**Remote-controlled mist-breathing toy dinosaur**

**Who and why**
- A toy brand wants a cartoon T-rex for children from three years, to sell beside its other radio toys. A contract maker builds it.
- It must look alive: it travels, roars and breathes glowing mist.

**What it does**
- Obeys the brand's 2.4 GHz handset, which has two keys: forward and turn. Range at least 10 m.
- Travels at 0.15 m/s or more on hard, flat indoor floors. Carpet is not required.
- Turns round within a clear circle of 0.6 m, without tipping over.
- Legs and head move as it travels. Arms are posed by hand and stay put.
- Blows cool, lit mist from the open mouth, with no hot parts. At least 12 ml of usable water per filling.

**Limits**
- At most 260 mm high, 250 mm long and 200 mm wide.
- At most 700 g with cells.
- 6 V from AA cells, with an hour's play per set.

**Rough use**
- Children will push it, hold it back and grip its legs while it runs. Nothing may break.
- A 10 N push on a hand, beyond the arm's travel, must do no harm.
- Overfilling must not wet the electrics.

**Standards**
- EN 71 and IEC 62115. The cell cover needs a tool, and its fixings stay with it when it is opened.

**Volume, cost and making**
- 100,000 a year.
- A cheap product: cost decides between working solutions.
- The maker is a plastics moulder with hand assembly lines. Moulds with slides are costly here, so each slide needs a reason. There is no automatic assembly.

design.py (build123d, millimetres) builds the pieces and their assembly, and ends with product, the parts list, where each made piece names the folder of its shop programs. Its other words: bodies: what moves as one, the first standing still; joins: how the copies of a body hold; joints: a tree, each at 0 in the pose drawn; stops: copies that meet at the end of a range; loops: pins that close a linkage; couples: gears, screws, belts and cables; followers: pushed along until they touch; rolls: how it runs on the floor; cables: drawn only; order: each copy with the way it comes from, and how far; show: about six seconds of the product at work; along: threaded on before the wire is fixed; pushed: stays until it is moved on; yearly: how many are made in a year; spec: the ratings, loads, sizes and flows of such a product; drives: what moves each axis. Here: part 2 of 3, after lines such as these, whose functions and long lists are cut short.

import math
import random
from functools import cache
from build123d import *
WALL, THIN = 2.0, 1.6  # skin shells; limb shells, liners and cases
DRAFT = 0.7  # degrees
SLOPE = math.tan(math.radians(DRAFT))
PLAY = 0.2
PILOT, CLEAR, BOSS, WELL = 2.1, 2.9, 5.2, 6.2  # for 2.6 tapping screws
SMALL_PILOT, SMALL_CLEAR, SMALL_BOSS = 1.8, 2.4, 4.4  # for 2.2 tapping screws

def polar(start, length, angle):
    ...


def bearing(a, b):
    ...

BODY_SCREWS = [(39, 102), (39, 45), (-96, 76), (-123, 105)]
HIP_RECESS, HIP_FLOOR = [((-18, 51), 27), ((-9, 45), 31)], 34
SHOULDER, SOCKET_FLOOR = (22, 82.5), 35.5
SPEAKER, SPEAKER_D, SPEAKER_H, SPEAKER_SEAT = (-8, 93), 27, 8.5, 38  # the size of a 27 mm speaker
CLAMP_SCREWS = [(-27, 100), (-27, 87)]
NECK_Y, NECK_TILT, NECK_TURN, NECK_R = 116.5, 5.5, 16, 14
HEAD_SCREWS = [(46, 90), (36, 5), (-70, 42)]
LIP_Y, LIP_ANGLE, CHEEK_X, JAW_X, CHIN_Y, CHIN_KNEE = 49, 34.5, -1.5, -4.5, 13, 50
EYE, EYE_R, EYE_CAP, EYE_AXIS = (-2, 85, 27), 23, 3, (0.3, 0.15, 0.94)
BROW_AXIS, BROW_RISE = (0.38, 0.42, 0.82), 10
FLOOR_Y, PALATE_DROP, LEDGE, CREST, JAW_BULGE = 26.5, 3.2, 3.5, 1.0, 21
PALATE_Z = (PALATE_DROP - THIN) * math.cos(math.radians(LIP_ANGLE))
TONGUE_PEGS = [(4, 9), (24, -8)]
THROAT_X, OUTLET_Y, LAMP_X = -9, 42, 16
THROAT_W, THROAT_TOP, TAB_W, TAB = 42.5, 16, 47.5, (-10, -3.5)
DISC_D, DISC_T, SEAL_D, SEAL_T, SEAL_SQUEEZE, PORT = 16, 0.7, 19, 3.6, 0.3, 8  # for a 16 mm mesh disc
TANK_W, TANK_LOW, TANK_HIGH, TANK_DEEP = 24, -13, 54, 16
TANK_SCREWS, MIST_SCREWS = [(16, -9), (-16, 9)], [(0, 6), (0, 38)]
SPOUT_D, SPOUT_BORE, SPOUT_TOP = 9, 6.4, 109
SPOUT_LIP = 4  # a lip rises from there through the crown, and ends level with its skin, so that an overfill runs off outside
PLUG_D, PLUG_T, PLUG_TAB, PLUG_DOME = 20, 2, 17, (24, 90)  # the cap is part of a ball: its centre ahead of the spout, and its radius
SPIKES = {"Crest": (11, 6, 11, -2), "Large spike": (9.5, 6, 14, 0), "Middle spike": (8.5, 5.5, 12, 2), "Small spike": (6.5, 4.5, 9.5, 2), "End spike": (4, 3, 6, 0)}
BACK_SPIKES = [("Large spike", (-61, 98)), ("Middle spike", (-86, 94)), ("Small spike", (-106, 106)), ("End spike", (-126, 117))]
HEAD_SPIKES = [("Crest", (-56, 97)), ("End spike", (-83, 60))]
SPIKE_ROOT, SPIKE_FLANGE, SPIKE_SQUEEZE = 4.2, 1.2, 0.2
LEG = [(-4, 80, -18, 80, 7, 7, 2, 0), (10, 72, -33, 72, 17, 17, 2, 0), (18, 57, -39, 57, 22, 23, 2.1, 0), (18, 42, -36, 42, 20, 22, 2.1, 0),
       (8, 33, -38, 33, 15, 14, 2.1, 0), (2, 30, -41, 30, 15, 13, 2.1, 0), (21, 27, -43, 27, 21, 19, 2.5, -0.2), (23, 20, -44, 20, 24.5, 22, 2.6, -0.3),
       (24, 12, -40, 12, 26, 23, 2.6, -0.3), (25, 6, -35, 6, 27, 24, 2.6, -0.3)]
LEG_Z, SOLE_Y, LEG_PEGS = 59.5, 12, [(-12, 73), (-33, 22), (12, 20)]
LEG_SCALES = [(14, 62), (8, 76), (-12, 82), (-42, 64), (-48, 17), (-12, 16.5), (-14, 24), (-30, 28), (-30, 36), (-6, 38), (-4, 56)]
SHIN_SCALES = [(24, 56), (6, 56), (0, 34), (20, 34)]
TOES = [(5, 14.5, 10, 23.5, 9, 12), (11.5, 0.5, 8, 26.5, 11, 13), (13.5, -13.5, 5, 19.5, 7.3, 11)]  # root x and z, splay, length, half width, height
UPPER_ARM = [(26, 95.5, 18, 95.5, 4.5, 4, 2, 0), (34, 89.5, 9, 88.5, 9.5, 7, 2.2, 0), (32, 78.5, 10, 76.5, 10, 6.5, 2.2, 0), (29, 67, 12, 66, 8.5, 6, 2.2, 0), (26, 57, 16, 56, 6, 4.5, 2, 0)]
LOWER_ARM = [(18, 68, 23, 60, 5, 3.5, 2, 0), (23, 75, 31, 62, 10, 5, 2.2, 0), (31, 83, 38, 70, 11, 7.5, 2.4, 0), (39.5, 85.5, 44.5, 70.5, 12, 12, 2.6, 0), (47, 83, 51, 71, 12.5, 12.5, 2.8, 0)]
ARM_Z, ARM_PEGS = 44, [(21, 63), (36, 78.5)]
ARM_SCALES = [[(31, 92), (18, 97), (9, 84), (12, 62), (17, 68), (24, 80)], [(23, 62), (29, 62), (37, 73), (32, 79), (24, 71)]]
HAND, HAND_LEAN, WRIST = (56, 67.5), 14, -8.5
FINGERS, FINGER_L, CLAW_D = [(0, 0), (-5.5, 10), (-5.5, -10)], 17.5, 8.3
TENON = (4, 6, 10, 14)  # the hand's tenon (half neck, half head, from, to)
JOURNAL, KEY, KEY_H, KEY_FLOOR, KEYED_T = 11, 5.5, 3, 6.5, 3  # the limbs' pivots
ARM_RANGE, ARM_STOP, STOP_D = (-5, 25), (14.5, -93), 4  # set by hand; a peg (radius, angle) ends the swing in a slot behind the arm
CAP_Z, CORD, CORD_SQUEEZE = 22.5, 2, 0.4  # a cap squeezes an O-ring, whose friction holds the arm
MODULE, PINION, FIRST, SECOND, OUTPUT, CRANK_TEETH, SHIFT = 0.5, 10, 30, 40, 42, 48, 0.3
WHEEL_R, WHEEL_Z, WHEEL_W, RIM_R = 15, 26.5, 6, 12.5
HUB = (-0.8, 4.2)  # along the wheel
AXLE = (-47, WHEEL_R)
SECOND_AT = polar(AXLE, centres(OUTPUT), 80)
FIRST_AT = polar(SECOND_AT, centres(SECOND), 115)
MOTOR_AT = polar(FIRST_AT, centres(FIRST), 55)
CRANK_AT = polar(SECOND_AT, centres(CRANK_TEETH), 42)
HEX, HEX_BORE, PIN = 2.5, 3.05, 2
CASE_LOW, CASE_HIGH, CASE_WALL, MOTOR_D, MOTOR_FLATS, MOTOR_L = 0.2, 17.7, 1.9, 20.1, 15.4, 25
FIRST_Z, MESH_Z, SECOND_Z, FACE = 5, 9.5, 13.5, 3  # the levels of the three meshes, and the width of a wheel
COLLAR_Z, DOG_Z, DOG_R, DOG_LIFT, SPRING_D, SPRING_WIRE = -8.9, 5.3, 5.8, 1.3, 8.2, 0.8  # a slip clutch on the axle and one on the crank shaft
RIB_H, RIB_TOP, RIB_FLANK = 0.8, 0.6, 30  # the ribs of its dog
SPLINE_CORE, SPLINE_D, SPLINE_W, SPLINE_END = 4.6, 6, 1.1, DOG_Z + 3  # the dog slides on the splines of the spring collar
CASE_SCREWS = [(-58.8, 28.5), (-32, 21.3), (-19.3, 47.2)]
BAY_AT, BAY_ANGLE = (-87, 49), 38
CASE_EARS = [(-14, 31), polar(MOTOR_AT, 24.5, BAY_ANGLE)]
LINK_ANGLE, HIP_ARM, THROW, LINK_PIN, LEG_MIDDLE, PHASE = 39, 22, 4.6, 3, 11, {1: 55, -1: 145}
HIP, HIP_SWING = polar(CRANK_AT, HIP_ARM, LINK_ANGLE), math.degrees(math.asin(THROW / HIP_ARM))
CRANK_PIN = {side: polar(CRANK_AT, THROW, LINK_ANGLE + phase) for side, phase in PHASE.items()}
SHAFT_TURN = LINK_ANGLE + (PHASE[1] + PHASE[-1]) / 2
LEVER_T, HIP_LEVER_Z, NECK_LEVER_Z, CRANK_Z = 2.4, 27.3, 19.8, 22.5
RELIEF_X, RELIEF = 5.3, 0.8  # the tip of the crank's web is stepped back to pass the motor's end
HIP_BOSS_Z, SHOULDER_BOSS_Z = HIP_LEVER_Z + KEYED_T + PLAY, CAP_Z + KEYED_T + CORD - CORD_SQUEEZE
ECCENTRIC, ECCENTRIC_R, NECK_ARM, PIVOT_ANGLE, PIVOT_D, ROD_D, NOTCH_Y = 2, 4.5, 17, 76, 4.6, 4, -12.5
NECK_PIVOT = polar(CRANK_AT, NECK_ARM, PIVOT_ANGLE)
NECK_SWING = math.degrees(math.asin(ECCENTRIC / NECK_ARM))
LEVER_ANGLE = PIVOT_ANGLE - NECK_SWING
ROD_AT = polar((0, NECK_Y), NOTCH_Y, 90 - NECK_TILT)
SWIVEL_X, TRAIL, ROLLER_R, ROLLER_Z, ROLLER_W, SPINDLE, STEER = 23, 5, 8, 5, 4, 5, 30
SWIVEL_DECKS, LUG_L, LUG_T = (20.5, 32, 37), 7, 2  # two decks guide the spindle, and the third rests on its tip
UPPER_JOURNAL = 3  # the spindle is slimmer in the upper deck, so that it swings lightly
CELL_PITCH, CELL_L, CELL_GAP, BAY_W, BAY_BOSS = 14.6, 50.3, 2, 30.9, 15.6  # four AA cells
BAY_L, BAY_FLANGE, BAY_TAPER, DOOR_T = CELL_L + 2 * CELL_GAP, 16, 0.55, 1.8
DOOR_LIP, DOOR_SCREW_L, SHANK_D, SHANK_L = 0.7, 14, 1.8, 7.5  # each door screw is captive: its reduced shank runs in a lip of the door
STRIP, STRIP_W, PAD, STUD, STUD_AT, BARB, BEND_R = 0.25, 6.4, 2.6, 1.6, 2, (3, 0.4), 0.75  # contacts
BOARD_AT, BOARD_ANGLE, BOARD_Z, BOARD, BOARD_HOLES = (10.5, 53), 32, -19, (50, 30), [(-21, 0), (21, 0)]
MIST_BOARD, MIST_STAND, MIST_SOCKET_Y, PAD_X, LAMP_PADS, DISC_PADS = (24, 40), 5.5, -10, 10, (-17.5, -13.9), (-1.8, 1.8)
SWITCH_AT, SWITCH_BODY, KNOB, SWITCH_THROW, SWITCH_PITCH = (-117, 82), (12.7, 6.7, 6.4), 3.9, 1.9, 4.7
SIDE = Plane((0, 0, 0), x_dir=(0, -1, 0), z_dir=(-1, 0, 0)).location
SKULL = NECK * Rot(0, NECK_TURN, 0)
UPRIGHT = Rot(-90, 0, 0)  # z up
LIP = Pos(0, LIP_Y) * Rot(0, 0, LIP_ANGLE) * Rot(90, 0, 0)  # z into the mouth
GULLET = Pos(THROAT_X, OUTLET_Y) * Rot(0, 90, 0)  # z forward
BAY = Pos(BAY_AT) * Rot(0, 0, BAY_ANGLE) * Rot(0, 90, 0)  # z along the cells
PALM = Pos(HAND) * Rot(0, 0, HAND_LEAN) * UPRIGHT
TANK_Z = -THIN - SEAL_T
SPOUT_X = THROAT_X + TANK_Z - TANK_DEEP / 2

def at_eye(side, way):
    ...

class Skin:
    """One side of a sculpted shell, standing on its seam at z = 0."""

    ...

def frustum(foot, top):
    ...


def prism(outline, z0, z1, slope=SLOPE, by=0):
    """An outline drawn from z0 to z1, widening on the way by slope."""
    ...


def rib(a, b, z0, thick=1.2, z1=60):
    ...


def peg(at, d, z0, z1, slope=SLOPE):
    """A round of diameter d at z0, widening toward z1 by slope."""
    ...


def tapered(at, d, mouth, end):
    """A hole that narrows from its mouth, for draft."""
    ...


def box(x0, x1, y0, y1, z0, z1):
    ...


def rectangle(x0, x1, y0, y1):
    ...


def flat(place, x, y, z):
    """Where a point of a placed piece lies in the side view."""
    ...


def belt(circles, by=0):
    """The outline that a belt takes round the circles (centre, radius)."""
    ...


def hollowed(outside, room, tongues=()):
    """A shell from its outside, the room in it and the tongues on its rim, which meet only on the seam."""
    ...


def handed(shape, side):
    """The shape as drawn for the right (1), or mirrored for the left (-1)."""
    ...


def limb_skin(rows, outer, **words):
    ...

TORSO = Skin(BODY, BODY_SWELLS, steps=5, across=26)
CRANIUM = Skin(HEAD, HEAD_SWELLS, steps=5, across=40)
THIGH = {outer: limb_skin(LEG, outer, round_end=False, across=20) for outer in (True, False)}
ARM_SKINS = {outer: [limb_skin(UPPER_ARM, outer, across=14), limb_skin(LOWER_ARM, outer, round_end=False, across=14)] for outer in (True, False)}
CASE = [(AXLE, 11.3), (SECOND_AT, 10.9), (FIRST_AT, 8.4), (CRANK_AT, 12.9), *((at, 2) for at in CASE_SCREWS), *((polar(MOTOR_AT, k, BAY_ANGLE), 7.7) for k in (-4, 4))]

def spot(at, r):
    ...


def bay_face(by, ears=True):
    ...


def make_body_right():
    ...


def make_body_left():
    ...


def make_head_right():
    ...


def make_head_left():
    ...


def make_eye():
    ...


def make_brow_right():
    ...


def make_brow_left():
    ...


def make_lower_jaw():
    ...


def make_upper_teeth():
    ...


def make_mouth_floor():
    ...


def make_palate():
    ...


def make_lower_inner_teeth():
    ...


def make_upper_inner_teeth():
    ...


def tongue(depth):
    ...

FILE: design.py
def make_tongue():
    with BuildPart() as room:
        add(tongue(THIN))
        add([peg(at, 3.4, -1, 9) for at in TONGUE_PEGS], mode=Mode.SUBTRACT)
    with BuildPart() as part:
        add(tongue(0))
        add(room.part, mode=Mode.SUBTRACT)
        add([peg(at, 2.2, -1.5, 0.3, 0) for at in TONGUE_PEGS])
    return part.part


def make_throat():
    low = FLOOR_Y - OUTLET_Y
    with BuildPart() as part:
        with BuildSketch():
            Polygon(*rectangle(-THROAT_W, THROAT_W, low, THROAT_TOP), align=None)
            Polygon(*rectangle(-TAB_W, TAB_W, *TAB), align=None)  # tabs for the cheeks
        extrude(amount=-THIN)
        add([rib((x, low + 2.6), (x, -3), 8, z1=-0.5) for x in (1 - THROAT_W, THROAT_W - 1)])
        with BuildSketch():
            SlotOverall(2 * LAMP_X + 14, 23)
            SlotOverall(2 * LAMP_X + 11, 20, mode=Mode.SUBTRACT)
            Polygon(*rectangle(-30, 30, -0.5, 20), align=None, mode=Mode.SUBTRACT)
        extrude(amount=2.5)
        add([peg((0, 0), 17.5, 4, -0.5, 0.12), peg((0, 0), SEAL_D + 3, -THIN - 2.6, -0.5)] + [peg((x, 0), 7.4, 3, -0.5) for x in (-LAMP_X, LAMP_X)])
        add([peg((0, 0), 14, 0, 5, 0.1), peg((0, 0), SEAL_D + 0.6, -THIN, -6, 0)], mode=Mode.SUBTRACT)
        add(peg((0, 0), PORT + 2.6, 2.8, -0.5, 0.03))
        add([peg(at, SMALL_BOSS, TANK_Z - TANK_DEEP, -0.5) for at in TANK_SCREWS])
        add([tapered(at, SMALL_PILOT + 0.05, TANK_Z - TANK_DEEP - 0.5, -6) for at in TANK_SCREWS], mode=Mode.SUBTRACT)
        add([peg((0, 0), PORT, -3, 4, 0.03)] + [peg((x, 0), 5.02, -2, 4) for x in (-LAMP_X, LAMP_X)], mode=Mode.SUBTRACT)
        add([rib((x, -7.2), (x, 7.2), 3.4, 1, 0.6 - THIN) for x in (-2, 2)])  # guard bars
        add(box(-1.5, 1.5, SEAL_D / 2, SEAL_D / 2 + 2, -6, -THIN), mode=Mode.SUBTRACT)  # way for the disc's leads
    return part.part


# Mist unit

def tank_face(z, by):
    with BuildSketch(Plane.XY.offset(z)) as outline:
        with Locations((0, (TANK_LOW + TANK_HIGH) / 2)):
            RectangleRounded(TANK_W + 2 * by, TANK_HIGH - TANK_LOW + 2 * by, 5 + by)
    return outline.sketch


SPOUT = Pos(0, 0, TANK_Z - TANK_DEEP / 2) * UPRIGHT


def make_tank():
    lip = SPOUT_TOP + SPOUT_LIP - OUTLET_Y
    with BuildPart() as part:
        extrude(tank_face(TANK_Z - TANK_DEEP, 0), amount=TANK_DEEP, taper=DRAFT)
        add(SPOUT * peg((0, 0), SPOUT_D, lip, TANK_HIGH - 1))
        extrude(tank_face(TANK_Z - TANK_DEEP, -THIN), amount=TANK_DEEP - THIN, taper=DRAFT, mode=Mode.SUBTRACT)
        add([SPOUT * peg((0, 0), SPOUT_BORE + 2 * SLOPE * SPOUT_LIP, lip + 1, TANK_HIGH - 4, -SLOPE), peg((0, 0), PORT, TANK_Z + 1, TANK_Z - 3, 0)], mode=Mode.SUBTRACT)
        split(bisect_by=Plane(GULLET.inverse() * CRANIUM.seat((SPOUT_X, SPOUT_TOP))).offset(-PLAY), keep=Keep.BOTTOM)
    return part.part


def make_tank_lid():
    rim = TANK_Z - TANK_DEEP
    with BuildPart() as part:
        with BuildSketch(Plane.XY.offset(rim)):
            add([tank_face(0, 0), belt([((0, 0), 9), *((at, 3) for at in TANK_SCREWS)])])
            with Locations(*TANK_SCREWS):
                Circle(SMALL_CLEAR / 2, mode=Mode.SUBTRACT)
        extrude(amount=-THIN)
        extrude(tank_face(rim, -THIN - 0.1) - tank_face(rim, -THIN - 1.1), amount=1.5)  # the tongue of the weld
        add([peg(at, SMALL_BOSS, rim - THIN - MIST_STAND, rim - 0.5) for at in MIST_SCREWS])
        add([tapered(at, SMALL_PILOT, rim - THIN - MIST_STAND - 0.5, rim - 0.9) for at in MIST_SCREWS], mode=Mode.SUBTRACT)
    return part.part


def make_disc_seal():
    """A ring round the disc's rim. Its two beads are squeezed by 17 per cent, with 21 N."""
    half = [(PORT / 2 + 1.5, SEAL_T / 2 - 0.4), (6, SEAL_T / 2 - 0.4), (6.4, SEAL_T / 2 + SEAL_SQUEEZE), (7.3, SEAL_T / 2 + SEAL_SQUEEZE), (7.7, SEAL_T / 2 - 0.4), (SEAL_D / 2, SEAL_T / 2 - 0.4)]
    with BuildPart() as part:
        with BuildSketch(Plane.XZ):
            Polygon(*((r, -z) for r, z in half), *half[::-1], align=None)
            Polygon(*rectangle(0, DISC_D / 2, -DISC_T / 2, DISC_T / 2), align=None, mode=Mode.SUBTRACT)
        revolve(axis=Axis.Z)
        add(box(-1.2, 1.2, 4, SEAL_D, 0, SEAL_T), mode=Mode.SUBTRACT)  # the leads leave on the dry side
    return part.part


def make_mist_disc():
    with BuildPart() as part:
        Cylinder(DISC_D / 2, DISC_T)
    return part.part


def crown(by):
    half = Pos(-SPOUT_X, 0) * UPRIGHT.inverse() * CRANIUM.solid(-by)
    return [half, half.mirror(Plane.XZ)]


CROWN_Y = CRANIUM.seat((SPOUT_X, SPOUT_TOP)).position.Y


PLUG_TOP = CROWN_Y + PLUG_T + 3.4


def plug_dome(depth):
    ahead, radius = PLUG_DOME
    return Pos(ahead, 0, PLUG_TOP - radius) * Rot(90, 0, 0) * Solid.make_sphere(radius - depth)


def make_crown_plug():
    with BuildPart() as part:
        with BuildSketch(Plane.XY.offset(CROWN_Y - 6)):
            Circle(PLUG_D / 2)
            with Locations((PLUG_TAB - 6, 0)):
                SlotOverall(12, 6)
        extrude(amount=14)
        for under in (plug_dome(PLUG_T - 0.2), *crown(0.1)):
            add(under, mode=Mode.SUBTRACT)
        add(peg((0, 0), SPOUT_BORE - 0.1, SPOUT_TOP - 5, PLUG_TOP, 0))
        add([peg((0, 0), SPOUT_BORE + 0.45, SPOUT_TOP - 3, SPOUT_TOP - 3 + way, -0.35) for way in (-1, 1)])  # sealing bead
        add(plug_dome(0), mode=Mode.INTERSECT)
        add([peg((0, 0), 3.2, CROWN_Y + 0.2, SPOUT_TOP - 6), peg((0, 0), 1, CROWN_Y - 1, PLUG_TOP, 0)], mode=Mode.SUBTRACT)  # vent
    return part.part


def spike(name):
    a, b, height, lean = SPIKES[name]

    def ring(z, size, flutes, by=0):
        at = lambda k: (size * (1 - flutes * (k % 4 == 2)), math.pi * k / 16)
        points = [Vector(lean * max(z / height, 0) ** 2 + (a * r - by) * math.cos(t), (b * r - by) * math.sin(t), z) for r, t in map(at, range(32))]
        return Wire([Edge.make_spline(points, periodic=True, parameters=list(range(33)))])

    with BuildPart() as part:
        with BuildSketch(Plane.XY.offset(-SPIKE_ROOT)):
            Ellipse(a + 1.2, b + 1.2)
        extrude(amount=-SPIKE_FLANGE)
        with BuildSketch(Plane.XY.offset(-SPIKE_ROOT)):
            Ellipse(a + SPIKE_SQUEEZE, b + SPIKE_SQUEEZE)
        extrude(amount=SPIKE_ROOT + 0.3)
        add(Solid.make_loft([ring(height * t, size, flutes) for t, size, flutes in ((0, 0.99, 0.04), (0.25, 0.93, 0.13), (0.5, 0.78, 0.17), (0.72, 0.57, 0.17), (0.9, 0.33, 0.12), (1, 0.12, 0.02))]))
        with BuildSketch(Plane.XY.offset(-SPIKE_ROOT - SPIKE_FLANGE)):  # hollow
            Ellipse(a - 1.6, b - 1.6)
        with BuildSketch(Plane.XY.offset(0.65 * height)):
            with Locations((0.4 * lean, 0)):
                Ellipse(0.5 * a - 1.4, 0.5 * b - 1.1)
        loft(mode=Mode.SUBTRACT)
    return part.part


def make_crest():
    return spike("Crest")


def make_large_spike():
    return spike("Large spike")


def make_middle_spike():
    return spike("Middle spike")


def make_small_spike():
    return spike("Small spike")


def make_end_spike():
    return spike("End spike")


# Limbs. Each shell is drawn with its seam on z = 0 and its skin above.

def leg(outer, depth):
    with BuildPart() as part:
        add(THIGH[outer].solid(depth))
        add(prism(rectangle(-70, 70, -10, SOLE_Y + depth), -1, 40), mode=Mode.SUBTRACT)
        if not outer:
            add(peg(HIP, 27 - 2 * depth, LEG_Z - HIP_FLOOR - 2 - depth, 8, 0.2))
    return part.part


def arm(outer, depth):
    with BuildPart() as part:
        add([skin.solid(depth) for skin in ARM_SKINS[outer]])
        add(prism([flat(PALM, x, 0, z) for x, z in rectangle(WRIST - 0.05 - depth, 20, 3, 32)], -1, 30), mode=Mode.SUBTRACT)
        if not outer:
            add(peg((SHOULDER[0], SHOULDER[1] + 0.5), 17 - 2 * depth, ARM_Z - SOCKET_FLOOR - 1 - depth, 2, 0.1))
    return part.part


def journal_bore(at, tip, depth=0):
    """The hollow behind a journal."""
    return peg(at, JOURNAL - 2 * THIN - 0.4 + 2 * depth, tip - KEY_H - KEY_FLOOR + depth, 0.5)


def limb_shell(form, outer, pegs, pivot, tip, relief=()):
    """An outer shell has sockets; an inner one has pegs, and the journal with the square that keys its lever or cap."""
    with BuildPart() as room:
        add(form(outer, THIN))
        if not outer:
            add(journal_bore(pivot, tip))
        add([peg(at, 4.2, -1, 40) for at in pegs], mode=Mode.SUBTRACT)
    with BuildPart() as part:
        add(form(outer, 0))
        if not outer:
            add(peg(pivot, JOURNAL - 0.1, tip, 6))
        for feature in relief:
            add(feature)
        add(hollowed(part.part, room.part), mode=Mode.REPLACE, clean=False)
        if outer:
            add([peg(at, 2.3, -1, 3.2, 0) for at in pegs], mode=Mode.SUBTRACT)
        else:
            add([peg(at, 2.2, -2.8, 0.3, 0) for at in pegs])
            add(Pos(*pivot, tip) * Rot(0, 0, KEY_TURN) * box(-KEY / 2 - 0.06, KEY / 2 + 0.06, -KEY / 2 - 0.06, KEY / 2 + 0.06, -KEY_H, 1), mode=Mode.SUBTRACT)
            add(peg(pivot, PILOT, tip - KEY_H - KEY_FLOOR - 1, tip, 0), mode=Mode.SUBTRACT)
    return part.part


LEG_TIP, ARM_TIP, KEY_TURN = LEG_Z - HIP_LEVER_Z - KEYED_T, ARM_Z - CAP_Z - KEYED_T, LINK_ANGLE - LEG_MIDDLE


@cache
def leg_shell(outer):
    fine = limb_skin(LEG, outer, round_end=False, steps=14, across=60)
    scales = fine.scales(LEG_SCALES, 5.6, 0.5, 0.55) if outer else fine.scales(SHIN_SCALES, 5, 0.5, 0.45, [(HIP, 17)])
    return limb_shell(leg, outer, LEG_PEGS, HIP, LEG_TIP, [[frustum(*scale) for scale in scales]])


@cache
def arm_shell(outer):
    fine = [limb_skin(UPPER_ARM, outer, steps=10, across=36), limb_skin(LOWER_ARM, outer, round_end=False, steps=10, across=30)]
    relief = [[frustum(*scale) for scale in skin.scales(zone, 4.2, 0.5, 0.35)] for skin, zone in zip(fine, ARM_SCALES)] if outer else [peg(polar(SHOULDER, *ARM_STOP), STOP_D, ARM_Z - SOCKET_FLOOR + WALL, 2)]
    reach = TENON[0] + 0.1
    with BuildPart() as part:
        add(limb_shell(arm, outer, ARM_PEGS, SHOULDER, ARM_TIP, relief))
        add(prism([flat(PALM, x, 0, z) for x, z in rectangle(WRIST - THIN - 0.6, WRIST + 1, TENON[2] - 0.1, TENON[3] + 0.1)], reach, -1), mode=Mode.SUBTRACT)
    return part.part


def make_right_leg_outer():
    return handed(leg_shell(True), 1)


def make_right_leg_inner():
    return handed(leg_shell(False), -1)


def make_left_leg_outer():
    return handed(leg_shell(True), -1)


def make_left_leg_inner():
    return handed(leg_shell(False), 1)


def make_right_arm_outer():
    return handed(arm_shell(True), 1)


def make_right_arm_inner():
    return handed(arm_shell(False), -1)


def make_left_arm_outer():
    return handed(arm_shell(True), -1)


def make_left_arm_inner():
    return handed(arm_shell(False), 1)


def toes(depth):
    """Three claws that stand on the sole's plane, for the right foot, with z up."""
    out = []
    for x, z, splay, length, half, height in TOES:
        rows = [(t * length, -half * w, t * length, half * w, height * h, 1.8, 0) for t, w, h in ((-0.2, 0.8, 0.9), (0.2, 1.03, 1.05), (0.55, 1.03, 1), (0.85, 0.62, 0.66), (1, 0.32, 0.38))]
        out.append(Pos(x, -z) * Rot(0, 0, -splay) * Skin(rows, steps=3, across=14).solid(depth))
    return out


def foot(by):
    home = Pos(0, 0, -SOLE_Y - 0.4) * UPRIGHT.inverse()
    return [home * THIGH[True].solid(-by), home * THIGH[False].solid(-by).mirror(Plane.XY)]


@cache
def toe_claws():
    with BuildPart() as part:
        add(toes(0))
        add(toes(1.4), mode=Mode.SUBTRACT)
        for half in foot(0.1):
            add(half, mode=Mode.SUBTRACT)
        add(prism([(0, -40), (22.5, -40), (13.5, -18), (0, -18)], -1, 15), mode=Mode.SUBTRACT)  # blunts the outer edge
    return part.part


def make_right_toe_claws():
    return toe_claws()


def make_left_toe_claws():
    with BuildPart() as part:
        add(toe_claws().mirror(Plane.XZ))
    return part.part


def finger():
    with BuildPart() as part:
        with BuildSketch(Plane.XZ):
            with BuildLine():
                Polyline((0, FINGER_L), (0, 0), (6, 0), (5.95, 2.6), (5.5, 4.2), (5.4, 8), (5.15, 9), (5.05, FINGER_L - 4))
                Bezier((5.05, FINGER_L - 4), (5, FINGER_L - 1.2), (3.5, FINGER_L), (0, FINGER_L))
            make_face()
        revolve(axis=Axis.Z)
    return part.part


def make_hand():
    """The three fingers are one moulding, drawn along their length, so that the clefts between them need no slides."""
    neck, head, low, high = TENON
    with BuildPart() as back:
        extrude(belt([(at, 3.5) for at in FINGERS]), amount=FINGER_L + 0.5, taper=DRAFT)
        fillet(back.edges().group_by(Axis.Z)[-1], 2.2)
    with BuildPart() as part:
        add([back.part] + [Pos(at) * Rot(0, 0, 150) * finger() for at in FINGERS])
        add([prism(rectangle(-20, WRIST, -20, 20), 5, 30), prism(rectangle(-20, WRIST + 0.1, -neck - 0.3, neck + 0.3), low, -1)], mode=Mode.SUBTRACT)
        add(prism(rectangle(WRIST - THIN - 0.5, WRIST + 0.5, -neck, neck), low, high, -SLOPE))
        add(prism(rectangle(WRIST - 2 * THIN - 0.2, WRIST - THIN - 0.25, -head, head), low, high, -SLOPE))
        add([peg(at, CLAW_D + 0.06, -1, 2.9, 0) for at in FINGERS], mode=Mode.SUBTRACT)
        add([peg((x + 0.9 * (x < 0), y), 6, 2.5, FINGER_L - 2.5, -0.06) for x, y in FINGERS], mode=Mode.SUBTRACT)
        extrude(belt([((-1.6, 0), 1.7), ((-5.2, 7), 1.3), ((-5.2, -7), 1.3)]), amount=FINGER_L - 2, taper=DRAFT, mode=Mode.SUBTRACT)
    return part.part


def make_finger_claw():
    with BuildPart() as part:
        with BuildSketch(Plane.XZ):
            with BuildLine():
                Polyline((5, 0), (CLAW_D / 2, 0), (CLAW_D / 2, 2.4), (CLAW_D / 2 - 0.3, 2.7), (2.9, 2.7), (2.7, -3), (1, -6.3), (0, -6.3), (0, -9.3))
                Bezier((0, -9.3), (2, -9.3), (4.9, -4.7), (5, 0))
            make_face()
        revolve(axis=Axis.Z)
    return part.part


# Gearbox

THINNING, KNURL = 0.04, 0.08  # of each tooth; how much smaller a bore is than the knurled pin that is pressed in


def teeth(count):
    """An involute gear with a tooth on the x axis. Pinions are shifted out and wheels in."""
    shift, pressure = SHIFT if count == PINION else -SHIFT, math.radians(20)
    pitch = MODULE * count / 2
    base, root, tip = pitch * math.cos(pressure), pitch - MODULE * (1.25 - shift), pitch + MODULE * (1 + shift) + (-0.05 if count == PINION else 0.05)
    involute = lambda angle: math.tan(angle) - angle
    half = lambda r: math.degrees((math.pi / 2 + 2 * shift * math.tan(pressure) - THINNING / MODULE) / count + involute(pressure) - involute(math.acos(min(base / r, 1))))
    start = max(root, base)
    edges = []
    for k in range(count):
        at = lambda r, side, tooth=k: polar((0, 0), r, 360 * tooth / count + side * half(r))
        rise, fall = ([Edge.make_line(at(root, side), at(start, side))] if start > root else [] for side in (-1, 1))
        flank = lambda side: Edge.make_three_point_arc(at(start, side), at((start + tip) / 2, side), at(tip, side))
        edges += [*rise, flank(-1), Edge.make_line(at(tip, -1), at(tip, 1)), flank(1), *fall, Edge.make_line(at(root, 1), at(root, -1, k + 1))]
    with BuildSketch() as outline:
        add(Face(Wire(edges)))
    return outline.sketch


def hex_bore(z0, z1, flats=HEX - 0.04, slope=0):
    return prism([polar((0, 0), flats / math.sqrt(3), 60 * k) for k in range(6)], z0, z1, slope)


def gear_wheel(count, z, width):
    """A toothed rim on a thinner web."""
    rim, hub, web = MODULE * count / 2 - 2.3, 3.6, 1.6
    with BuildPart() as part:
        extrude(Pos(0, 0, z) * teeth(count), amount=width)
        with BuildSketch(Plane.XY.offset(z), Plane.XY.offset(z + (width + web) / 2)):
            Circle(rim)
            Circle(hub, mode=Mode.SUBTRACT)
        extrude(amount=(width - web) / 2, mode=Mode.SUBTRACT)
    return part.part


GEAR_LOW, GEAR_HIGH = FIRST_Z - 0.4, SECOND_Z + FACE + 0.3
WAIST, GRIP = (GEAR_LOW + GEAR_HIGH) / 2, 2.4  # where two core pins meet; the length of a seat without draft


def make_motor_pinion():
    with BuildPart() as part:
        extrude(Pos(0, 0, FIRST_Z - 1.2) * teeth(PINION), amount=FACE + 1.4)
        add(peg((0, 0), PIN - KNURL, 0, 12, 0), mode=Mode.SUBTRACT)
    return part.part


def make_first_gear():
    with BuildPart() as part:
        add([gear_wheel(FIRST, FIRST_Z, FACE), peg((0, 0), 4.4, GEAR_LOW, FIRST_Z, 0), peg((0, 0), 6.3, SECOND_Z - 0.4, FIRST_Z + FACE, 0.03)])
        extrude(Pos(0, 0, SECOND_Z - 0.4) * teeth(PINION), amount=GEAR_HIGH - SECOND_Z + 0.4)
        add([peg((0, 0), PIN + PLAY, WAIST, end) for end in (0, 20)], mode=Mode.SUBTRACT)
    return part.part


def make_second_gear():
    with BuildPart() as part:
        add([gear_wheel(SECOND, SECOND_Z, FACE), peg((0, 0), 4.4, GEAR_HIGH, SECOND_Z + FACE, 0)])
        extrude(Pos(0, 0, MESH_Z - 0.3) * teeth(PINION), amount=SECOND_Z - MESH_Z + 0.3)
        add(peg((0, 0), PIN + PLAY, 0, 20, 0), mode=Mode.SUBTRACT)
    return part.part


def dog_ribs():
    """Six greased ribs, which ride out of their grooves at about 0.075 N m."""
    foot, low, high = RIB_TOP / 2 + RIB_H / math.tan(math.radians(RIB_FLANK)), DOG_Z + 2, DOG_Z + 2 + RIB_H
    ends = [[(x, -foot, low), (x, foot, low), (x, RIB_TOP / 2, high), (x, -RIB_TOP / 2, high)] for x in (SPLINE_CORE / 2, DOG_R + 1)]
    return [Rot(0, 0, 60 * k) * frustum(*ends) for k in range(6)]


def splines(z0, z1, slope=0, by=0):
    """A core with six keys, which stand over the corners of the shaft."""
    bar = prism(rectangle(-SPLINE_D / 2, SPLINE_D / 2, -SPLINE_W / 2, SPLINE_W / 2), z0, z1, slope, by)
    return [peg((0, 0), SPLINE_CORE + 2 * by, z0, z1, slope)] + [Rot(0, 0, 60 * k) * bar for k in range(3)]


def slipping_gear(count):
    """It runs free on its shaft, and drives it through the dog."""
    with BuildPart() as part:
        add([gear_wheel(count, MESH_Z, FACE + 0.5), peg((0, 0), 2 * DOG_R, DOG_Z + 2, MESH_Z + 1, 0)])
        add([peg((0, 0), 7.6, DOG_Z, MESH_Z, 0), peg((0, 0), HEX_BORE, 0, 20, 0)], mode=Mode.SUBTRACT)
        add(dog_ribs(), mode=Mode.SUBTRACT)
    return part.part


def make_output_gear():
    return slipping_gear(OUTPUT)


def make_crank_gear():
    return slipping_gear(CRANK_TEETH)


def make_clutch_dog():
    with BuildPart() as part:
        add(peg((0, 0), 2 * DOG_R, DOG_Z, DOG_Z + 2, 0))
        add([each & peg((0, 0), 2 * DOG_R, 0, 12, 0) for each in dog_ribs()])
        add(splines(0, 12, by=0.15), mode=Mode.SUBTRACT)
    return part.part


COLLAR_WAIST = (COLLAR_Z + SPLINE_END) / 2  # where its two core pins meet


def make_spring_collar():
    """It stays still on the shaft's hexagon, guides the spring, and takes the dog's torque on its splines."""
    with BuildPart() as part:
        add([peg((0, 0), 8.4, COLLAR_Z, COLLAR_Z + 1.4, 0), *splines(SPLINE_END, COLLAR_Z + 1, 0.8 * SLOPE)])
        add([hex_bore(COLLAR_WAIST, end, HEX + 0.08, 0.8 * SLOPE) for end in (COLLAR_Z - 1, SPLINE_END + 1)], mode=Mode.SUBTRACT)
    return part.part


SPRING_Z, SPRING_FITTED, SPRING_FREE = COLLAR_Z + 1.4, DOG_Z - COLLAR_Z - 1.4, 20


def coil(outer, wire, fitted):
    with BuildPart() as part:
        with BuildSketch():
            Circle(outer / 2)
            Circle(outer / 2 - wire, mode=Mode.SUBTRACT)
        extrude(amount=fitted)
    return part.part


def make_clutch_spring():
    return coil(SPRING_D, SPRING_WIRE, SPRING_FITTED)


AXLE_END, SHAFT_END = WHEEL_Z + WHEEL_W - 0.2, CRANK_Z + 3.2
GROOVE_D, GROOVE_W, CLIP_T = 1.9, 0.55, 0.5  # for DIN 6799 clips, which take the thrust of a clutch spring or hold a wheel on
GROOVES = (COLLAR_Z - CLIP_T, MESH_Z + FACE + 0.5 + CLIP_T - GROOVE_W)
WHEEL_CLIP_Z = WHEEL_Z + HUB[1] + PLAY
WHEEL_GROOVES = (-WHEEL_CLIP_Z - CLIP_T, WHEEL_CLIP_Z + CLIP_T - GROOVE_W)


def hex_shaft(end, grooves):
    with BuildPart() as part:
        with BuildSketch():
            RegularPolygon(HEX / 2, 6, major_radius=False)
        extrude(amount=end, both=True)
        for z in grooves:
            with BuildSketch(Plane.XY.offset(z)):
                Circle(HEX)
                Circle(GROOVE_D / 2, mode=Mode.SUBTRACT)
            extrude(amount=GROOVE_W, mode=Mode.SUBTRACT)
    return part.part


def make_axle():
    return hex_shaft(AXLE_END, GROOVES + WHEEL_GROOVES)


def make_crank_shaft():
    return hex_shaft(SHAFT_END, GROOVES)

def motor_face(by):
    with BuildSketch() as outline:
        Circle(MOTOR_D / 2 + by)
        Rectangle(2 * MOTOR_D, MOTOR_FLATS + 2 * by, mode=Mode.INTERSECT)
    return outline.sketch


MOTOR_PLACE = Pos(*MOTOR_AT, CASE_LOW) * Rot(0, 0, BAY_ANGLE)
PIN_BOSSES, PIN_Z, PIN_L = [(FIRST_AT, GEAR_LOW - PLAY), (SECOND_AT, MESH_Z - 0.3 - PLAY)], CASE_LOW + 1, 18  # the pins stand between two blind holes
AXLE_BOSS_Z = WHEEL_Z + HUB[0] - PLAY  # the axle's bearings reach out to the wheels
SHAFTS = [(AXLE, AXLE_BOSS_Z), (CRANK_AT, CRANK_Z - PLAY)]


def make_gear_case():
    floor, cup = CASE_LOW + THIN, COLLAR_Z - 1
    with BuildPart() as part:
        extrude(Pos(0, 0, CASE_LOW) * belt(CASE, CASE_WALL), amount=CASE_HIGH - CASE_LOW, taper=DRAFT)
        extrude(Pos(0, 0, CASE_HIGH) * belt(CASE, PLAY), amount=floor - CASE_HIGH, taper=DRAFT, mode=Mode.SUBTRACT)
        for ear, root in zip(CASE_EARS, (polar(CRANK_AT, 11, bearing(CRANK_AT, CASE_EARS[0])), polar(MOTOR_AT, 10, BAY_ANGLE))):
            extrude(Pos(0, 0, CASE_LOW) * belt([(ear, 3.2), (root, 5)]), amount=THIN)
            add(peg(ear, BOSS + 0.6, 0, floor - 0.5, 0))
        add([peg(at, BOSS, CASE_HIGH, floor - 0.5) for at in CASE_SCREWS])
        add([peg(at, 4.4, top, floor - 0.5) for at, top in PIN_BOSSES])
        for at, reach in SHAFTS:  # the clutch's cup, the bearing, and the gear's thrust ring
            add([peg(at, 12.2, cup - THIN, CASE_LOW + 0.5), peg(at, 6.2, -reach, cup - 1), peg(at, 15, MESH_Z + 0.75, floor - 0.5)])
        extrude(MOTOR_PLACE * motor_face(THIN), amount=-8, taper=DRAFT)  # the seat of a 130 motor
        extrude(MOTOR_PLACE * motor_face(-0.02), amount=-GRIP, mode=Mode.SUBTRACT)
        extrude(MOTOR_PLACE * Pos(0, 0, -8) * motor_face(0.25), amount=8 - GRIP, taper=DRAFT, mode=Mode.SUBTRACT)
        for at, reach in SHAFTS:
            add([peg(at, 9, cup, DOG_Z), peg(at, 2 * DOG_R + 0.5, DOG_Z - DOG_LIFT, SECOND_Z), peg(at, HEX_BORE, -reach - PLAY, 0)], mode=Mode.SUBTRACT)
        add([peg(MOTOR_AT, 6.4, -1, 3, 0)] + [peg(at, CLEAR, -1, 3, 0) for at in CASE_EARS], mode=Mode.SUBTRACT)
        add([hole for at in (FIRST_AT, SECOND_AT) for hole in (peg(at, PIN - 0.03, PIN_Z, PIN_Z + 2 * GRIP, 0), peg(at, PIN + 0.1, PIN_Z + GRIP, SECOND_Z))], mode=Mode.SUBTRACT)
        add([tapered(at, d, mouth, end) for at in CASE_SCREWS for d, mouth, end in ((PILOT, CASE_HIGH + 0.5, 9), (2.6, -0.5, 7.5))], mode=Mode.SUBTRACT)
    return part.part


def make_case_cover():
    with BuildPart() as part:
        with BuildSketch(Plane.XY.offset(CASE_HIGH)):
            add([belt(CASE, CASE_WALL - PLAY), belt([(NECK_PIVOT, 5), (polar(NECK_PIVOT, -8, PIVOT_ANGLE), 8)])])
        extrude(amount=THIN)
        add([peg(AXLE, 6.2, AXLE_BOSS_Z, CASE_HIGH + 1), peg(NECK_PIVOT, 8, NECK_LEVER_Z - 0.1, CASE_HIGH + 1), peg(NECK_PIVOT, PIVOT_D, CASE_HIGH + 1, NECK_LEVER_Z + LEVER_T + 0.6, 0)])
        add([tapered(NECK_PIVOT, 2, CASE_HIGH - 1, NECK_LEVER_Z + 1.5), peg(AXLE, HEX_BORE, AXLE_BOSS_Z + PLAY, 15)], mode=Mode.SUBTRACT)
        lip = (belt(CASE, 0.05) - belt(CASE, -0.95)).cut(spot(NECK_PIVOT, 2), *(spot(at, BOSS / 2 + 0.5) for at in CASE_SCREWS))
        add([Solid.extrude(face.moved(Pos(0, 0, CASE_HIGH)), (0, 0, -0.8)) for face in lip.faces()])
        add([peg(at, 4.4, GEAR_HIGH + PLAY, PIN_Z + PIN_L + 1.1, 0) for at, _ in PIN_BOSSES])
        add([peg(at, PIN + 0.1, GEAR_HIGH, PIN_Z + PIN_L + 0.1, 0) for at, _ in PIN_BOSSES], mode=Mode.SUBTRACT)
        add([peg(at, d, 15, 21, 0) for places, d in (([CRANK_AT], HEX_BORE), (CASE_SCREWS, CLEAR)) for at in places], mode=Mode.SUBTRACT)
    return part.part


# Cranks and levers, each lying along x on z = 0

def make_crank():
    top = HIP_LEVER_Z - CRANK_Z - 0.4
    with BuildPart() as part:
        add(peg((0, 0), 5.6, 0, top - 1.2, 0))
        extrude(Pos(0, 0, top - 2) * belt([((0, 0), 3), ((THROW, 0), 2)]), amount=2)
        add(box(RELIEF_X, 2 * THROW, -3, 3, 0, top - 2 + RELIEF), mode=Mode.SUBTRACT)
        add([peg((THROW, 0), LINK_PIN, top - 1, top + KEYED_T, 0), peg((THROW, 0), LINK_PIN, top + KEYED_T, top + KEYED_T + 1, -0.6)])
        add(Rot(0, 0, (PHASE[-1] - PHASE[1]) / 2) * hex_bore(-1, SHAFT_END - CRANK_Z), mode=Mode.SUBTRACT)
    return part.part


def make_eccentric():
    at = polar((0, 0), ECCENTRIC, LEVER_ANGLE + 90 - SHAFT_TURN)
    with BuildPart() as part:
        add(peg(at, 2 * ECCENTRIC_R, 0, LEVER_T + 0.4, 0))
        add(hex_bore(-1, 4), mode=Mode.SUBTRACT)
    return part.part


def keyed(outline):
    """A plate with the square that enters the limb's journal."""
    with BuildPart() as part:
        extrude(outline, amount=KEYED_T)
        add(box(-KEY / 2, KEY / 2, -KEY / 2, KEY / 2, 1, KEYED_T + KEY_H - PLAY))
        add(peg((0, 0), CLEAR, -1, 7, 0), mode=Mode.SUBTRACT)
    return part.part


def make_hip_lever():
    with BuildSketch() as outline:
        add(belt([((-HIP_ARM - THROW + 1.5, 0), 4.1), ((0, 0), 7.2)]))
        with Locations((-HIP_ARM + THROW + LINK_PIN / 2 + 0.3 - 10, 0)):
            SlotOverall(20, LINK_PIN + PLAY, mode=Mode.SUBTRACT)
    return keyed(outline.sketch)


def make_shoulder_cap():
    return keyed(spot((0, 0), JOURNAL / 2 + CORD + 0.3))


NECK_LEVER = Pos(*NECK_PIVOT, NECK_LEVER_Z) * Rot(0, 0, LEVER_ANGLE)
ROD_ANGLE = 90 - NECK_TILT - NECK_SWING


def make_neck_lever():
    along = lambda by: flat(NECK_LEVER.inverse(), *polar(ROD_AT, by, ROD_ANGLE), 0)
    with BuildPart() as part:
        with BuildSketch():
            add([belt([((5 - NECK_ARM, 0), 9.5), *(((-NECK_ARM - 1.5, y), 2) for y in (-6.5, 6.5)), ((0, 0), 5.5)]), belt([((0, 0), 5.5), (along(-9), 3)])])
            with Locations((-NECK_ARM - 7.2, 0)):
                SlotOverall(28, 2 * ECCENTRIC_R + PLAY, mode=Mode.SUBTRACT)
            Circle((PIVOT_D + PLAY) / 2, mode=Mode.SUBTRACT)
        extrude(amount=LEVER_T)
        add(Solid.make_cylinder(ROD_D / 2, 14, Plane((*along(-9), LEVER_T / 2), z_dir=Vector(along(1)) - Vector(along(0)))))
    return part.part



RIDGE = [(RIM_R, WHEEL_W / 2 - 1), (RIM_R + 0.6, WHEEL_W / 2 - 0.3), (RIM_R + 0.6, WHEEL_W / 2 + 0.3), (RIM_R, WHEEL_W / 2 + 1)]  # holds the tyre


def wheel(bore):
    low, high = (WHEEL_W - THIN) / 2, (WHEEL_W + THIN) / 2
    with BuildPart() as part:
        with BuildSketch(Plane.XZ):
            Polygon((0, HUB[0]), (3, HUB[0]), (3.1, low), (RIM_R - 1.6, low), (RIM_R - 1.5, 0), (RIM_R, 0), *RIDGE, (RIM_R, WHEEL_W), (RIM_R - 1.5, WHEEL_W),
                    (RIM_R - 1.6, high), (3.1, high), (3, HUB[1]), (0, HUB[1]), align=None)
        revolve(axis=Axis.Z)
        add(bore, mode=Mode.SUBTRACT)
    return part.part


def make_drive_wheel():
    return wheel(hex_bore(-2, WHEEL_W))


def make_idle_wheel():
    """Only the right wheel drives. The left one runs free, so that the toy can turn, and the one-sided push throws the swivel over."""
    return wheel(peg((0, 0), HEX_BORE + 0.05, -2, WHEEL_W, 0))


def make_tyre():
    bore = [(r - 0.4, z) for r, z in ((RIM_R, 0), *RIDGE, (RIM_R, WHEEL_W))]  # stretched by 3 per cent
    return turned((WHEEL_R - 0.3, 0), (WHEEL_R, 0.3), (WHEEL_R, WHEEL_W - 0.3), (WHEEL_R - 0.3, WHEEL_W), *bore[::-1])


def make_swivel_fork():
    """Its spindle turns in two decks of the post and bears on its tip, all three in silicone grease; the lug between the decks meets the steering stops."""
    low, high, top = SWIVEL_DECKS
    step = high - 1.3
    with BuildPart() as part:
        with BuildSketch():
            add(belt([((-TRAIL, ROLLER_R), 3), ((0, low - 4.5), 3)]))
        extrude(amount=1.5, both=True)
        add(UPRIGHT * turned((0, low - 4), (SPINDLE / 2, low - 4), (SPINDLE / 2, step), (UPPER_JOURNAL / 2, step), (UPPER_JOURNAL / 2, high + 1.5), (0.9, top - THIN / 2), (0, top - THIN / 2)))
        add([peg((-TRAIL, ROLLER_R), 5.2, way * (ROLLER_Z - PLAY / 2), 0) for way in (-1, 1)])
        add(box(-LUG_L, 0, low + 1.2, step, -LUG_T / 2, LUG_T / 2))
        add(peg((-TRAIL, ROLLER_R), PIN - KNURL, -6, 6, 0), mode=Mode.SUBTRACT)
    return part.part


def make_roller():
    bore = (PIN + PLAY) / 2
    return turned((bore, 0), (ROLLER_R - 0.2, 0), (ROLLER_R, 0.2), (ROLLER_R, ROLLER_W - 0.2), (ROLLER_R - 0.2, ROLLER_W), (ROLLER_R - 1.6, ROLLER_W),
                  (ROLLER_R - 1.6, THIN), (2.5, THIN), (2.5, ROLLER_W), (bore, ROLLER_W))


# Supply and sound

CELL_AT = CELL_PITCH / 2
DOOR_SCREWS = [(-BAY_BOSS, 0), (BAY_BOSS, 0)]
END_STUDS, TAB_Y, TAB_L = [(-CELL_AT, -STUD_AT), (CELL_AT, -STUD_AT)], PAD + BEND_R + STRIP - STUD_AT, 5
STUD_H, BRIDGE_END, BLADE_END = 1.1, CELL_AT + STRIP_W / 2, CELL_AT + STRIP_W / 2 - STUD_AT
COIL_D, COIL_WIRE, COIL_FITTED, COIL_FREE = 5, 0.5, BAY_L - 2 * STRIP - CELL_L, 6.5  # at each minus pole: 4.4 to 7.5 N on cells of 49.2 to 50.5


def make_battery_box():
    """Four AA cells lie two by two, and are loaded from the end."""
    narrowing = math.degrees(math.atan(BAY_TAPER / BAY_L))
    with BuildPart() as room:
        extrude(bay_face(0, False), amount=BAY_L, taper=narrowing)
        add([peg(at, 5.4, -1, BAY_L + 1, BAY_TAPER / BAY_L) for at in DOOR_SCREWS], mode=Mode.SUBTRACT)
        add([peg(at, STUD, BAY_L - STUD_H, BAY_L + 1, 0) for at in (*END_STUDS, (-STUD_AT, CELL_AT), (STUD_AT, CELL_AT))], mode=Mode.SUBTRACT)
    with BuildPart() as part:
        extrude(Pos(0, 0, BAY_FLANGE) * bay_face(THIN, False), amount=BAY_L + THIN - BAY_FLANGE, taper=narrowing)
        extrude(Pos(0, 0, BAY_FLANGE) * bay_face(THIN), amount=-BAY_FLANGE, taper=narrowing)
        add(box(-BAY_BOSS - 6.5, BAY_BOSS + 6.5, -5, 5, BAY_FLANGE, BAY_FLANGE + THIN))
        for x, _ in DOOR_SCREWS:
            extrude(Pos(0, 0, BAY_L + THIN) * belt([((x, 0), 1.6), ((1.5 * x, 0), 2.2)]), amount=BAY_FLANGE - BAY_L, taper=narrowing, mode=Mode.SUBTRACT)
        add(room.part, mode=Mode.SUBTRACT)
        add([tapered(at, CLEAR, -0.5, SHANK_L - DOOR_T) for at in DOOR_SCREWS], mode=Mode.SUBTRACT)
        add([tapered(at, PILOT, SHANK_L - DOOR_T - 0.5, BAY_FLANGE - 2) for at in DOOR_SCREWS], mode=Mode.SUBTRACT)
        add([box(x - STRIP_W / 2 - 0.3, x + STRIP_W / 2 + 0.3, TAB_Y - 0.7, TAB_Y + 0.5, BAY_L - 1, BAY_L + 3) for x, _ in END_STUDS], mode=Mode.SUBTRACT)
    return part.part


def make_battery_door():
    with BuildPart() as part:
        extrude(bay_face(THIN - PLAY), amount=-DOOR_T)
        add([peg((x, way * y), STUD, -0.5, STUD_H, 0) for x, y in END_STUDS for way in (-1, 1)] + [box(-3.5, 3.5, y - 0.6, y + 0.6, -0.5, 1.5) for y in (0.75 - BAY_W / 2, BAY_W / 2 - 0.75)])
        add([peg(at, d, z, 1, 0) for at in DOOR_SCREWS for d, z in ((PILOT, -3), (CLEAR, DOOR_LIP - DOOR_T))], mode=Mode.SUBTRACT)
    return part.part


def barbed(strip, studs):
    """Crossed slits leave four barbs round each hole, which bite into the stud."""
    with BuildPart() as part:
        add(strip)
        with BuildSketch():
            with Locations(*((x, 0) for x in studs)):
                Circle((STUD - 0.1) / 2)
                for turn in (-45, 45):
                    SlotOverall(*BARB, rotation=turn)
        extrude(amount=STRIP, mode=Mode.SUBTRACT)
    return part.part


def make_bridge_contact():
    return barbed(box(-BRIDGE_END, BRIDGE_END, -STRIP_W / 2, STRIP_W / 2, 0, STRIP), (-STUD_AT, STUD_AT))


def make_end_contact():
    hinge = Axis((-PAD, 0, -BEND_R), (0, -1, 0))
    end = Face.make_rect(STRIP_W, STRIP, Plane((-PAD, 0, STRIP / 2), x_dir=(0, 1, 0), z_dir=(-1, 0, 0)))
    tab = [Solid.revolve(end, 90, hinge), Solid.extrude(end, (-TAB_L, 0, 0)).rotate(hinge, 90)]
    return barbed([box(-PAD, BLADE_END, -STRIP_W / 2, STRIP_W / 2, 0, STRIP), *tab], (0,))


def make_cell_spring():
    return coil(COIL_D, COIL_WIRE, COIL_FITTED)


def make_speaker_clamp():
    with BuildPart() as part:
        extrude(belt([*((at, 3.2) for at in CLAMP_SCREWS), (SPEAKER, 5)]), amount=THIN)
        add(peg(SPEAKER, 3, -0.4, 0.5))  # springs the clamp against the magnet
        add([peg(at, SMALL_CLEAR, -1, 3, 0) for at in CLAMP_SCREWS], mode=Mode.SUBTRACT)
    return part.part


BOARD_T = 1.2
MIST_PLACE = Pos(0, sum(y for _, y in MIST_SCREWS) / 2, TANK_Z - TANK_DEEP - THIN - MIST_STAND) * Rot(0, 180, 0)
MIST_HOLES = [flat(MIST_PLACE.inverse(), *at, 0) for at in MIST_SCREWS]


def bare_board(size, holes):
    with BuildPart() as part:
        with BuildSketch():
            Rectangle(*size)
            with Locations(*holes):
                Circle(SMALL_CLEAR / 2, mode=Mode.SUBTRACT)
        extrude(amount=BOARD_T)
    return part.part


def make_main_board():
    return bare_board(BOARD, BOARD_HOLES)


def make_mist_board():
    return bare_board(MIST_BOARD, MIST_HOLES)


# Bought parts

def turned(*profile):
    with BuildPart() as part:
        with BuildSketch(Plane.XZ):
            Polygon(*profile, align=None)
        revolve(axis=Axis.Z)
    return part.part


def make_motor():
    with BuildPart() as part:
        extrude(motor_face(0), amount=-MOTOR_L)
        add([peg((0, 0), 6.1, 0, THIN, 0), peg((0, 0), 10, -MOTOR_L - 2, -MOTOR_L, 0)])
        add([box(x - 1, x + 1, MOTOR_FLATS / 2 - 1.3, MOTOR_FLATS / 2 - 1, -MOTOR_L - 2.5, -MOTOR_L) for x in (-4.5, 4.5)])  # solder tags
        add(peg((0, 0), PIN + 0.06, -MOTOR_L - 1, 3, 0), mode=Mode.SUBTRACT)
    return part.part


def make_motor_shaft():
    """The knurl under the pinion is drawn smooth."""
    return turned((0, -MOTOR_L - 0.9), (PIN / 2, -MOTOR_L - 0.9), (PIN / 2, 9.2), (PIN / 2 - 0.2, 9.4), (0, 9.4))


def make_speaker():
    return turned((0, 1), (SPEAKER_D / 2 - 1.5, 0.6), (SPEAKER_D / 2 - 1.5, 0), (SPEAKER_D / 2, 0), (SPEAKER_D / 2, 2.2), (8.5, 5), (7.5, 5), (7.5, SPEAKER_H), (0, SPEAKER_H))


def make_switch():
    (length, width, depth), slide = SWITCH_BODY, KNOB / 2 + SWITCH_THROW + 0.02
    with BuildPart() as part:
        add([box(-length / 2, length / 2, -width / 2, width / 2, -depth, 0)] + [box(k * SWITCH_PITCH - 0.6, k * SWITCH_PITCH + 0.6, -0.4, 0.4, -depth - 4.5, -depth) for k in (-1, 0, 1)])
        add(box(-slide, slide, -KNOB / 2 - 0.05, KNOB / 2 + 0.05, -2.05, 1), mode=Mode.SUBTRACT)
    return part.part


def make_switch_knob():
    with BuildPart() as part:
        add(box(-KNOB / 2, KNOB / 2, -KNOB / 2, KNOB / 2, -2, 5))
    return part.part


def tapping_screw(d, length, head, height):
    with BuildPart() as part:
        add(turned((0, -length), (0.1 * d, -length), (d / 2, 0.8 * d - length), (d / 2, 0), (head / 2, 0), (head / 2, 0.58 * height), (0.34 * head, height), (0, height)))
        add([Rot(0, 0, turn) * prism(rectangle(-0.12 * head, 0.12 * head, -0.15, 0.15), 0.3 * height, height + 0.1, 0.08) for turn in (0, 90)], mode=Mode.SUBTRACT)
    return part.part


def make_screw():
    return tapping_screw(2.6, 8, 4.9, 2.16)


def make_limb_screw():
    return tapping_screw(2.6, 12, 4.9, 2.16)


def make_door_screw():
    """Its thread is driven through the door's lip once, and leaves the box before it meets the lip again."""
    with BuildPart() as part:
        add(tapping_screw(2.6, DOOR_SCREW_L, 4.9, 2.16))
        add(turned(*rectangle(SHANK_D / 2, CLEAR / 2, -SHANK_L, 0)), mode=Mode.SUBTRACT)
    return part.part


def make_small_screw():
    return tapping_screw(2.2, 6.5, 4.2, 1.83)


def make_pin():
    return turned((0, 0), (0.8, 0), (PIN / 2, 0.2), (PIN / 2, PIN_L - 0.2), (0.8, PIN_L), (0, PIN_L))


def make_roller_pin():
    """The knurl on its tip is drawn smooth."""
    return turned((0, -9), (0.8, -9), (PIN / 2, -8.8), (PIN / 2, 0), (1.8, 0), (1.8, 0.5), (1.2, 0.8), (0, 0.8))


def make_friction_ring():
    with BuildPart() as part:
        Torus((JOURNAL + CORD) / 2, CORD / 2)
    return part.part


def make_clip():
    with BuildPart() as part:
        with BuildSketch():
            Circle(2.25)
            Circle(GROOVE_D / 2, mode=Mode.SUBTRACT)
            Polygon(*rectangle(0, 3, -0.82, 0.82), align=None, mode=Mode.SUBTRACT)
        extrude(amount=CLIP_T)
    return part.part


def make_aerial():
    return turned((0, 0), (0.4, 0), (0.4, 31), (0, 31))  # a quarter wave


def make_cell():
    return turned((0, 0), (6.75, 0), (7.15, 0.5), (7.15, 48.6), (6.75, 49.1), (2.55, 49.1), (2.55, CELL_L), (0, CELL_L))


def make_lamp():
    with BuildPart() as part:
        add([turned((0, 0), (2.9, 0), (2.9, 1), (2.5, 1), (2.5, 6.1), (0, 6.1)), Pos(0, 0, 6.1) * Solid.make_sphere(2.5, angle1=0)])
        add([box(x - 0.25, x + 0.25, -0.25, 0.25, -4, 0) for x in (-1.27, 1.27)])
    return part.part


# Places

FLIP = Rot(180, 0, 0)
SIDES = (1, -1)  # right, left
HEAD_PLACE = SIDE * SKULL
MIST = HEAD_PLACE * GULLET


def meshed(at, count, turn, other, other_count):
    """The turn at which the other gear's gap meets a tooth of this one."""
    line = bearing(at, other)
    return line + 180 + 180 / other_count + (line - turn) * count / other_count


SECOND_TURN = meshed(CRANK_AT, CRANK_TEETH, SHAFT_TURN, SECOND_AT, PINION)
FIRST_TURN = meshed(SECOND_AT, SECOND, SECOND_TURN, FIRST_AT, PINION)
ROTOR = SIDE * Pos(MOTOR_AT) * Rot(0, 0, meshed(FIRST_AT, FIRST, FIRST_TURN, MOTOR_AT, PINION))
DRIVE = SIDE * Pos(AXLE) * Rot(0, 0, meshed(SECOND_AT, PINION, SECOND_TURN, AXLE, OUTPUT))
CRANKS = SIDE * Pos(CRANK_AT) * Rot(0, 0, SHAFT_TURN)
CELLS = [SIDE * BAY * Pos(x * CELL_AT, y * CELL_AT, BAY_L / 2) * (Pos() if x == y else FLIP) for x in SIDES for y in SIDES]  # z toward the plus pole
ROLLER_AT = (SWIVEL_X - TRAIL, ROLLER_R)
LEVER_TURN = {side: bearing(CRANK_PIN[side], HIP) for side in SIDES}


def outward(at, side, z, turn=0):
    """Facing outward on that side."""
    return SIDE * Pos(at) * Rot(0, 0, turn) * (Pos() if side > 0 else FLIP) * Pos(0, 0, z)


def stride(side):
    """The leg, as its crank has swung it."""
    return SIDE * Pos(HIP) * Rot(0, 0, LEVER_TURN[side] - KEY_TURN) * Pos(-HIP[0], -HIP[1], side * LEG_Z)


def palm(side):
    return SIDE * Pos(0, 0, side * ARM_Z) * PALM


if __name__ == "__main__":
    screw, limb_screw, small_screw, pin, roller_pin, clip = make_screw(), make_limb_screw(), make_small_screw(), make_pin(), make_roller_pin(), make_clip()
    cell, cell_spring, lamp, collar, clutch_spring, dog = make_cell(), make_cell_spring(), make_lamp(), make_spring_collar(), make_clutch_spring(), make_clutch_dog()
    eye, hand, finger_claw, end_spike, bridge, end_contact = make_eye(), make_hand(), make_finger_claw(), make_end_spike(), make_bridge_contact(), make_end_contact()
    tyre, roller, crank, hip_lever, cap, ring = make_tyre(), make_roller(), make_crank(), make_hip_lever(), make_shoulder_cap(), make_friction_ring()
    door_screw = make_door_screw()
    assembly = Compound(children=[
        SIDE * make_body_left(),  # Body left-1
        SIDE * make_body_right(),  # Body right-1
        *[SIDE * Pos(*at, WALL) * screw for at in BODY_SCREWS],  # Body screw
        SIDE * TORSO.seat(BACK_SPIKES[0][1]) * make_large_spike(),  # Large spike-1
        SIDE * TORSO.seat(BACK_SPIKES[1][1]) * make_middle_spike(),  # Middle spike-1
        SIDE * TORSO.seat(BACK_SPIKES[2][1]) * make_small_spike(),  # Small spike-1
        SIDE * TORSO.seat(BACK_SPIKES[3][1]) * end_spike,  # End spike-1
        HEAD_PLACE * make_head_left(),  # Head left-1
        HEAD_PLACE * make_head_right(),  # Head right-1
        *[HEAD_PLACE * Pos(*at, WALL) * screw for at in HEAD_SCREWS],  # Head screw
        HEAD_PLACE * CRANIUM.seat(HEAD_SPIKES[0][1]) * make_crest(),  # Crest-1
        HEAD_PLACE * CRANIUM.seat(HEAD_SPIKES[1][1]) * end_spike,  # End spike-2
        *[HEAD_PLACE * at_eye(side, EYE_AXIS) * eye for side in SIDES],  # Eye
        HEAD_PLACE * at_eye(1, BROW_AXIS) * Pos(0, 0, BROW_RISE) * make_brow_right(),  # Brow right-1
        HEAD_PLACE * at_eye(-1, BROW_AXIS) * Pos(0, 0, BROW_RISE) * make_brow_left(),  # Brow left-1
        HEAD_PLACE * Pos(SPOUT_X, 0) * UPRIGHT * make_crown_plug(),  # Crown plug-1
        HEAD_PLACE * Pos(0, LIP_Y) * Rot(90, 0, 0) * make_upper_teeth(),  # Upper teeth-1
        HEAD_PLACE * LIP * make_palate(),  # Palate-1
        HEAD_PLACE * LIP * Pos(0, 0, PALATE_Z) * make_upper_inner_teeth(),  # Upper inner teeth-1
        HEAD_PLACE * UPRIGHT * make_lower_jaw(),  # Lower jaw-1
        HEAD_PLACE * Pos(0, FLOOR_Y) * UPRIGHT * make_mouth_floor(),  # Mouth floor-1
        HEAD_PLACE * Pos(0, FLOOR_Y + THIN) * UPRIGHT * make_tongue(),  # Tongue-1
        HEAD_PLACE * Pos(0, FLOOR_Y + THIN) * UPRIGHT * make_lower_inner_teeth(),  # Lower inner teeth-1
        MIST * make_throat(),  # Throat-1
        *[MIST * Pos(side * LAMP_X, 0, -THIN - 1) * lamp for side in SIDES],  # Lamp
        MIST * Pos(0, 0, -THIN - SEAL_T / 2) * make_disc_seal(),  # Disc seal-1
        MIST * Pos(0, 0, -THIN - SEAL_T / 2) * make_mist_disc(),  # Mist disc-1
        MIST * make_tank(),  # Tank-1
        MIST * make_tank_lid(),  # Tank lid-1
        *[MIST * Pos(*at, TANK_Z - TANK_DEEP - THIN) * FLIP * small_screw for at in TANK_SCREWS],  # Tank screw
        MIST * MIST_PLACE * make_mist_board(),  # Mist board-1
        *[MIST * MIST_PLACE * Pos(*at, BOARD_T) * small_screw for at in MIST_HOLES],  # Mist board screw
        stride(1) * make_right_leg_outer(),  # Right leg outer-1
        stride(1) * make_right_leg_inner(),  # Right leg inner-1
        stride(1) * Pos(0, SOLE_Y + 0.4) * UPRIGHT * make_right_toe_claws(),  # Right toe claws-1
        stride(-1) * make_left_leg_outer(),  # Left leg outer-1
        stride(-1) * make_left_leg_inner(),  # Left leg inner-1
        stride(-1) * Pos(0, SOLE_Y + 0.4) * UPRIGHT * make_left_toe_claws(),  # Left toe claws-1
        SIDE * Pos(0, 0, ARM_Z) * make_right_arm_outer(),  # Right arm outer-1
        SIDE * Pos(0, 0, ARM_Z) * make_right_arm_inner(),  # Right arm inner-1
        SIDE * Pos(0, 0, -ARM_Z) * make_left_arm_outer(),  # Left arm outer-1
        SIDE * Pos(0, 0, -ARM_Z) * make_left_arm_inner(),  # Left arm inner-1
        *[palm(side) * hand for side in SIDES],  # Hand
        *[palm(side) * Pos(at) * finger_claw for side in SIDES for at in FINGERS],  # Finger claw
        *[outward(HIP, side, HIP_LEVER_Z, LEVER_TURN[side]) * hip_lever for side in SIDES],  # Hip lever
        *[outward(SHOULDER, side, CAP_Z, KEY_TURN) * cap for side in SIDES],  # Shoulder cap
        *[outward(SHOULDER, side, SHOULDER_BOSS_Z - (CORD - CORD_SQUEEZE) / 2) * ring for side in SIDES],  # Friction ring
        *[outward(at, side, z) * FLIP * limb_screw for at, z in ((HIP, HIP_LEVER_Z), (SHOULDER, CAP_Z)) for side in SIDES],  # Limb screw
        SIDE * NECK_LEVER * make_neck_lever(),  # Neck lever-1
        SIDE * make_gear_case(),  # Gear case-1
        SIDE * make_case_cover(),  # Case cover-1
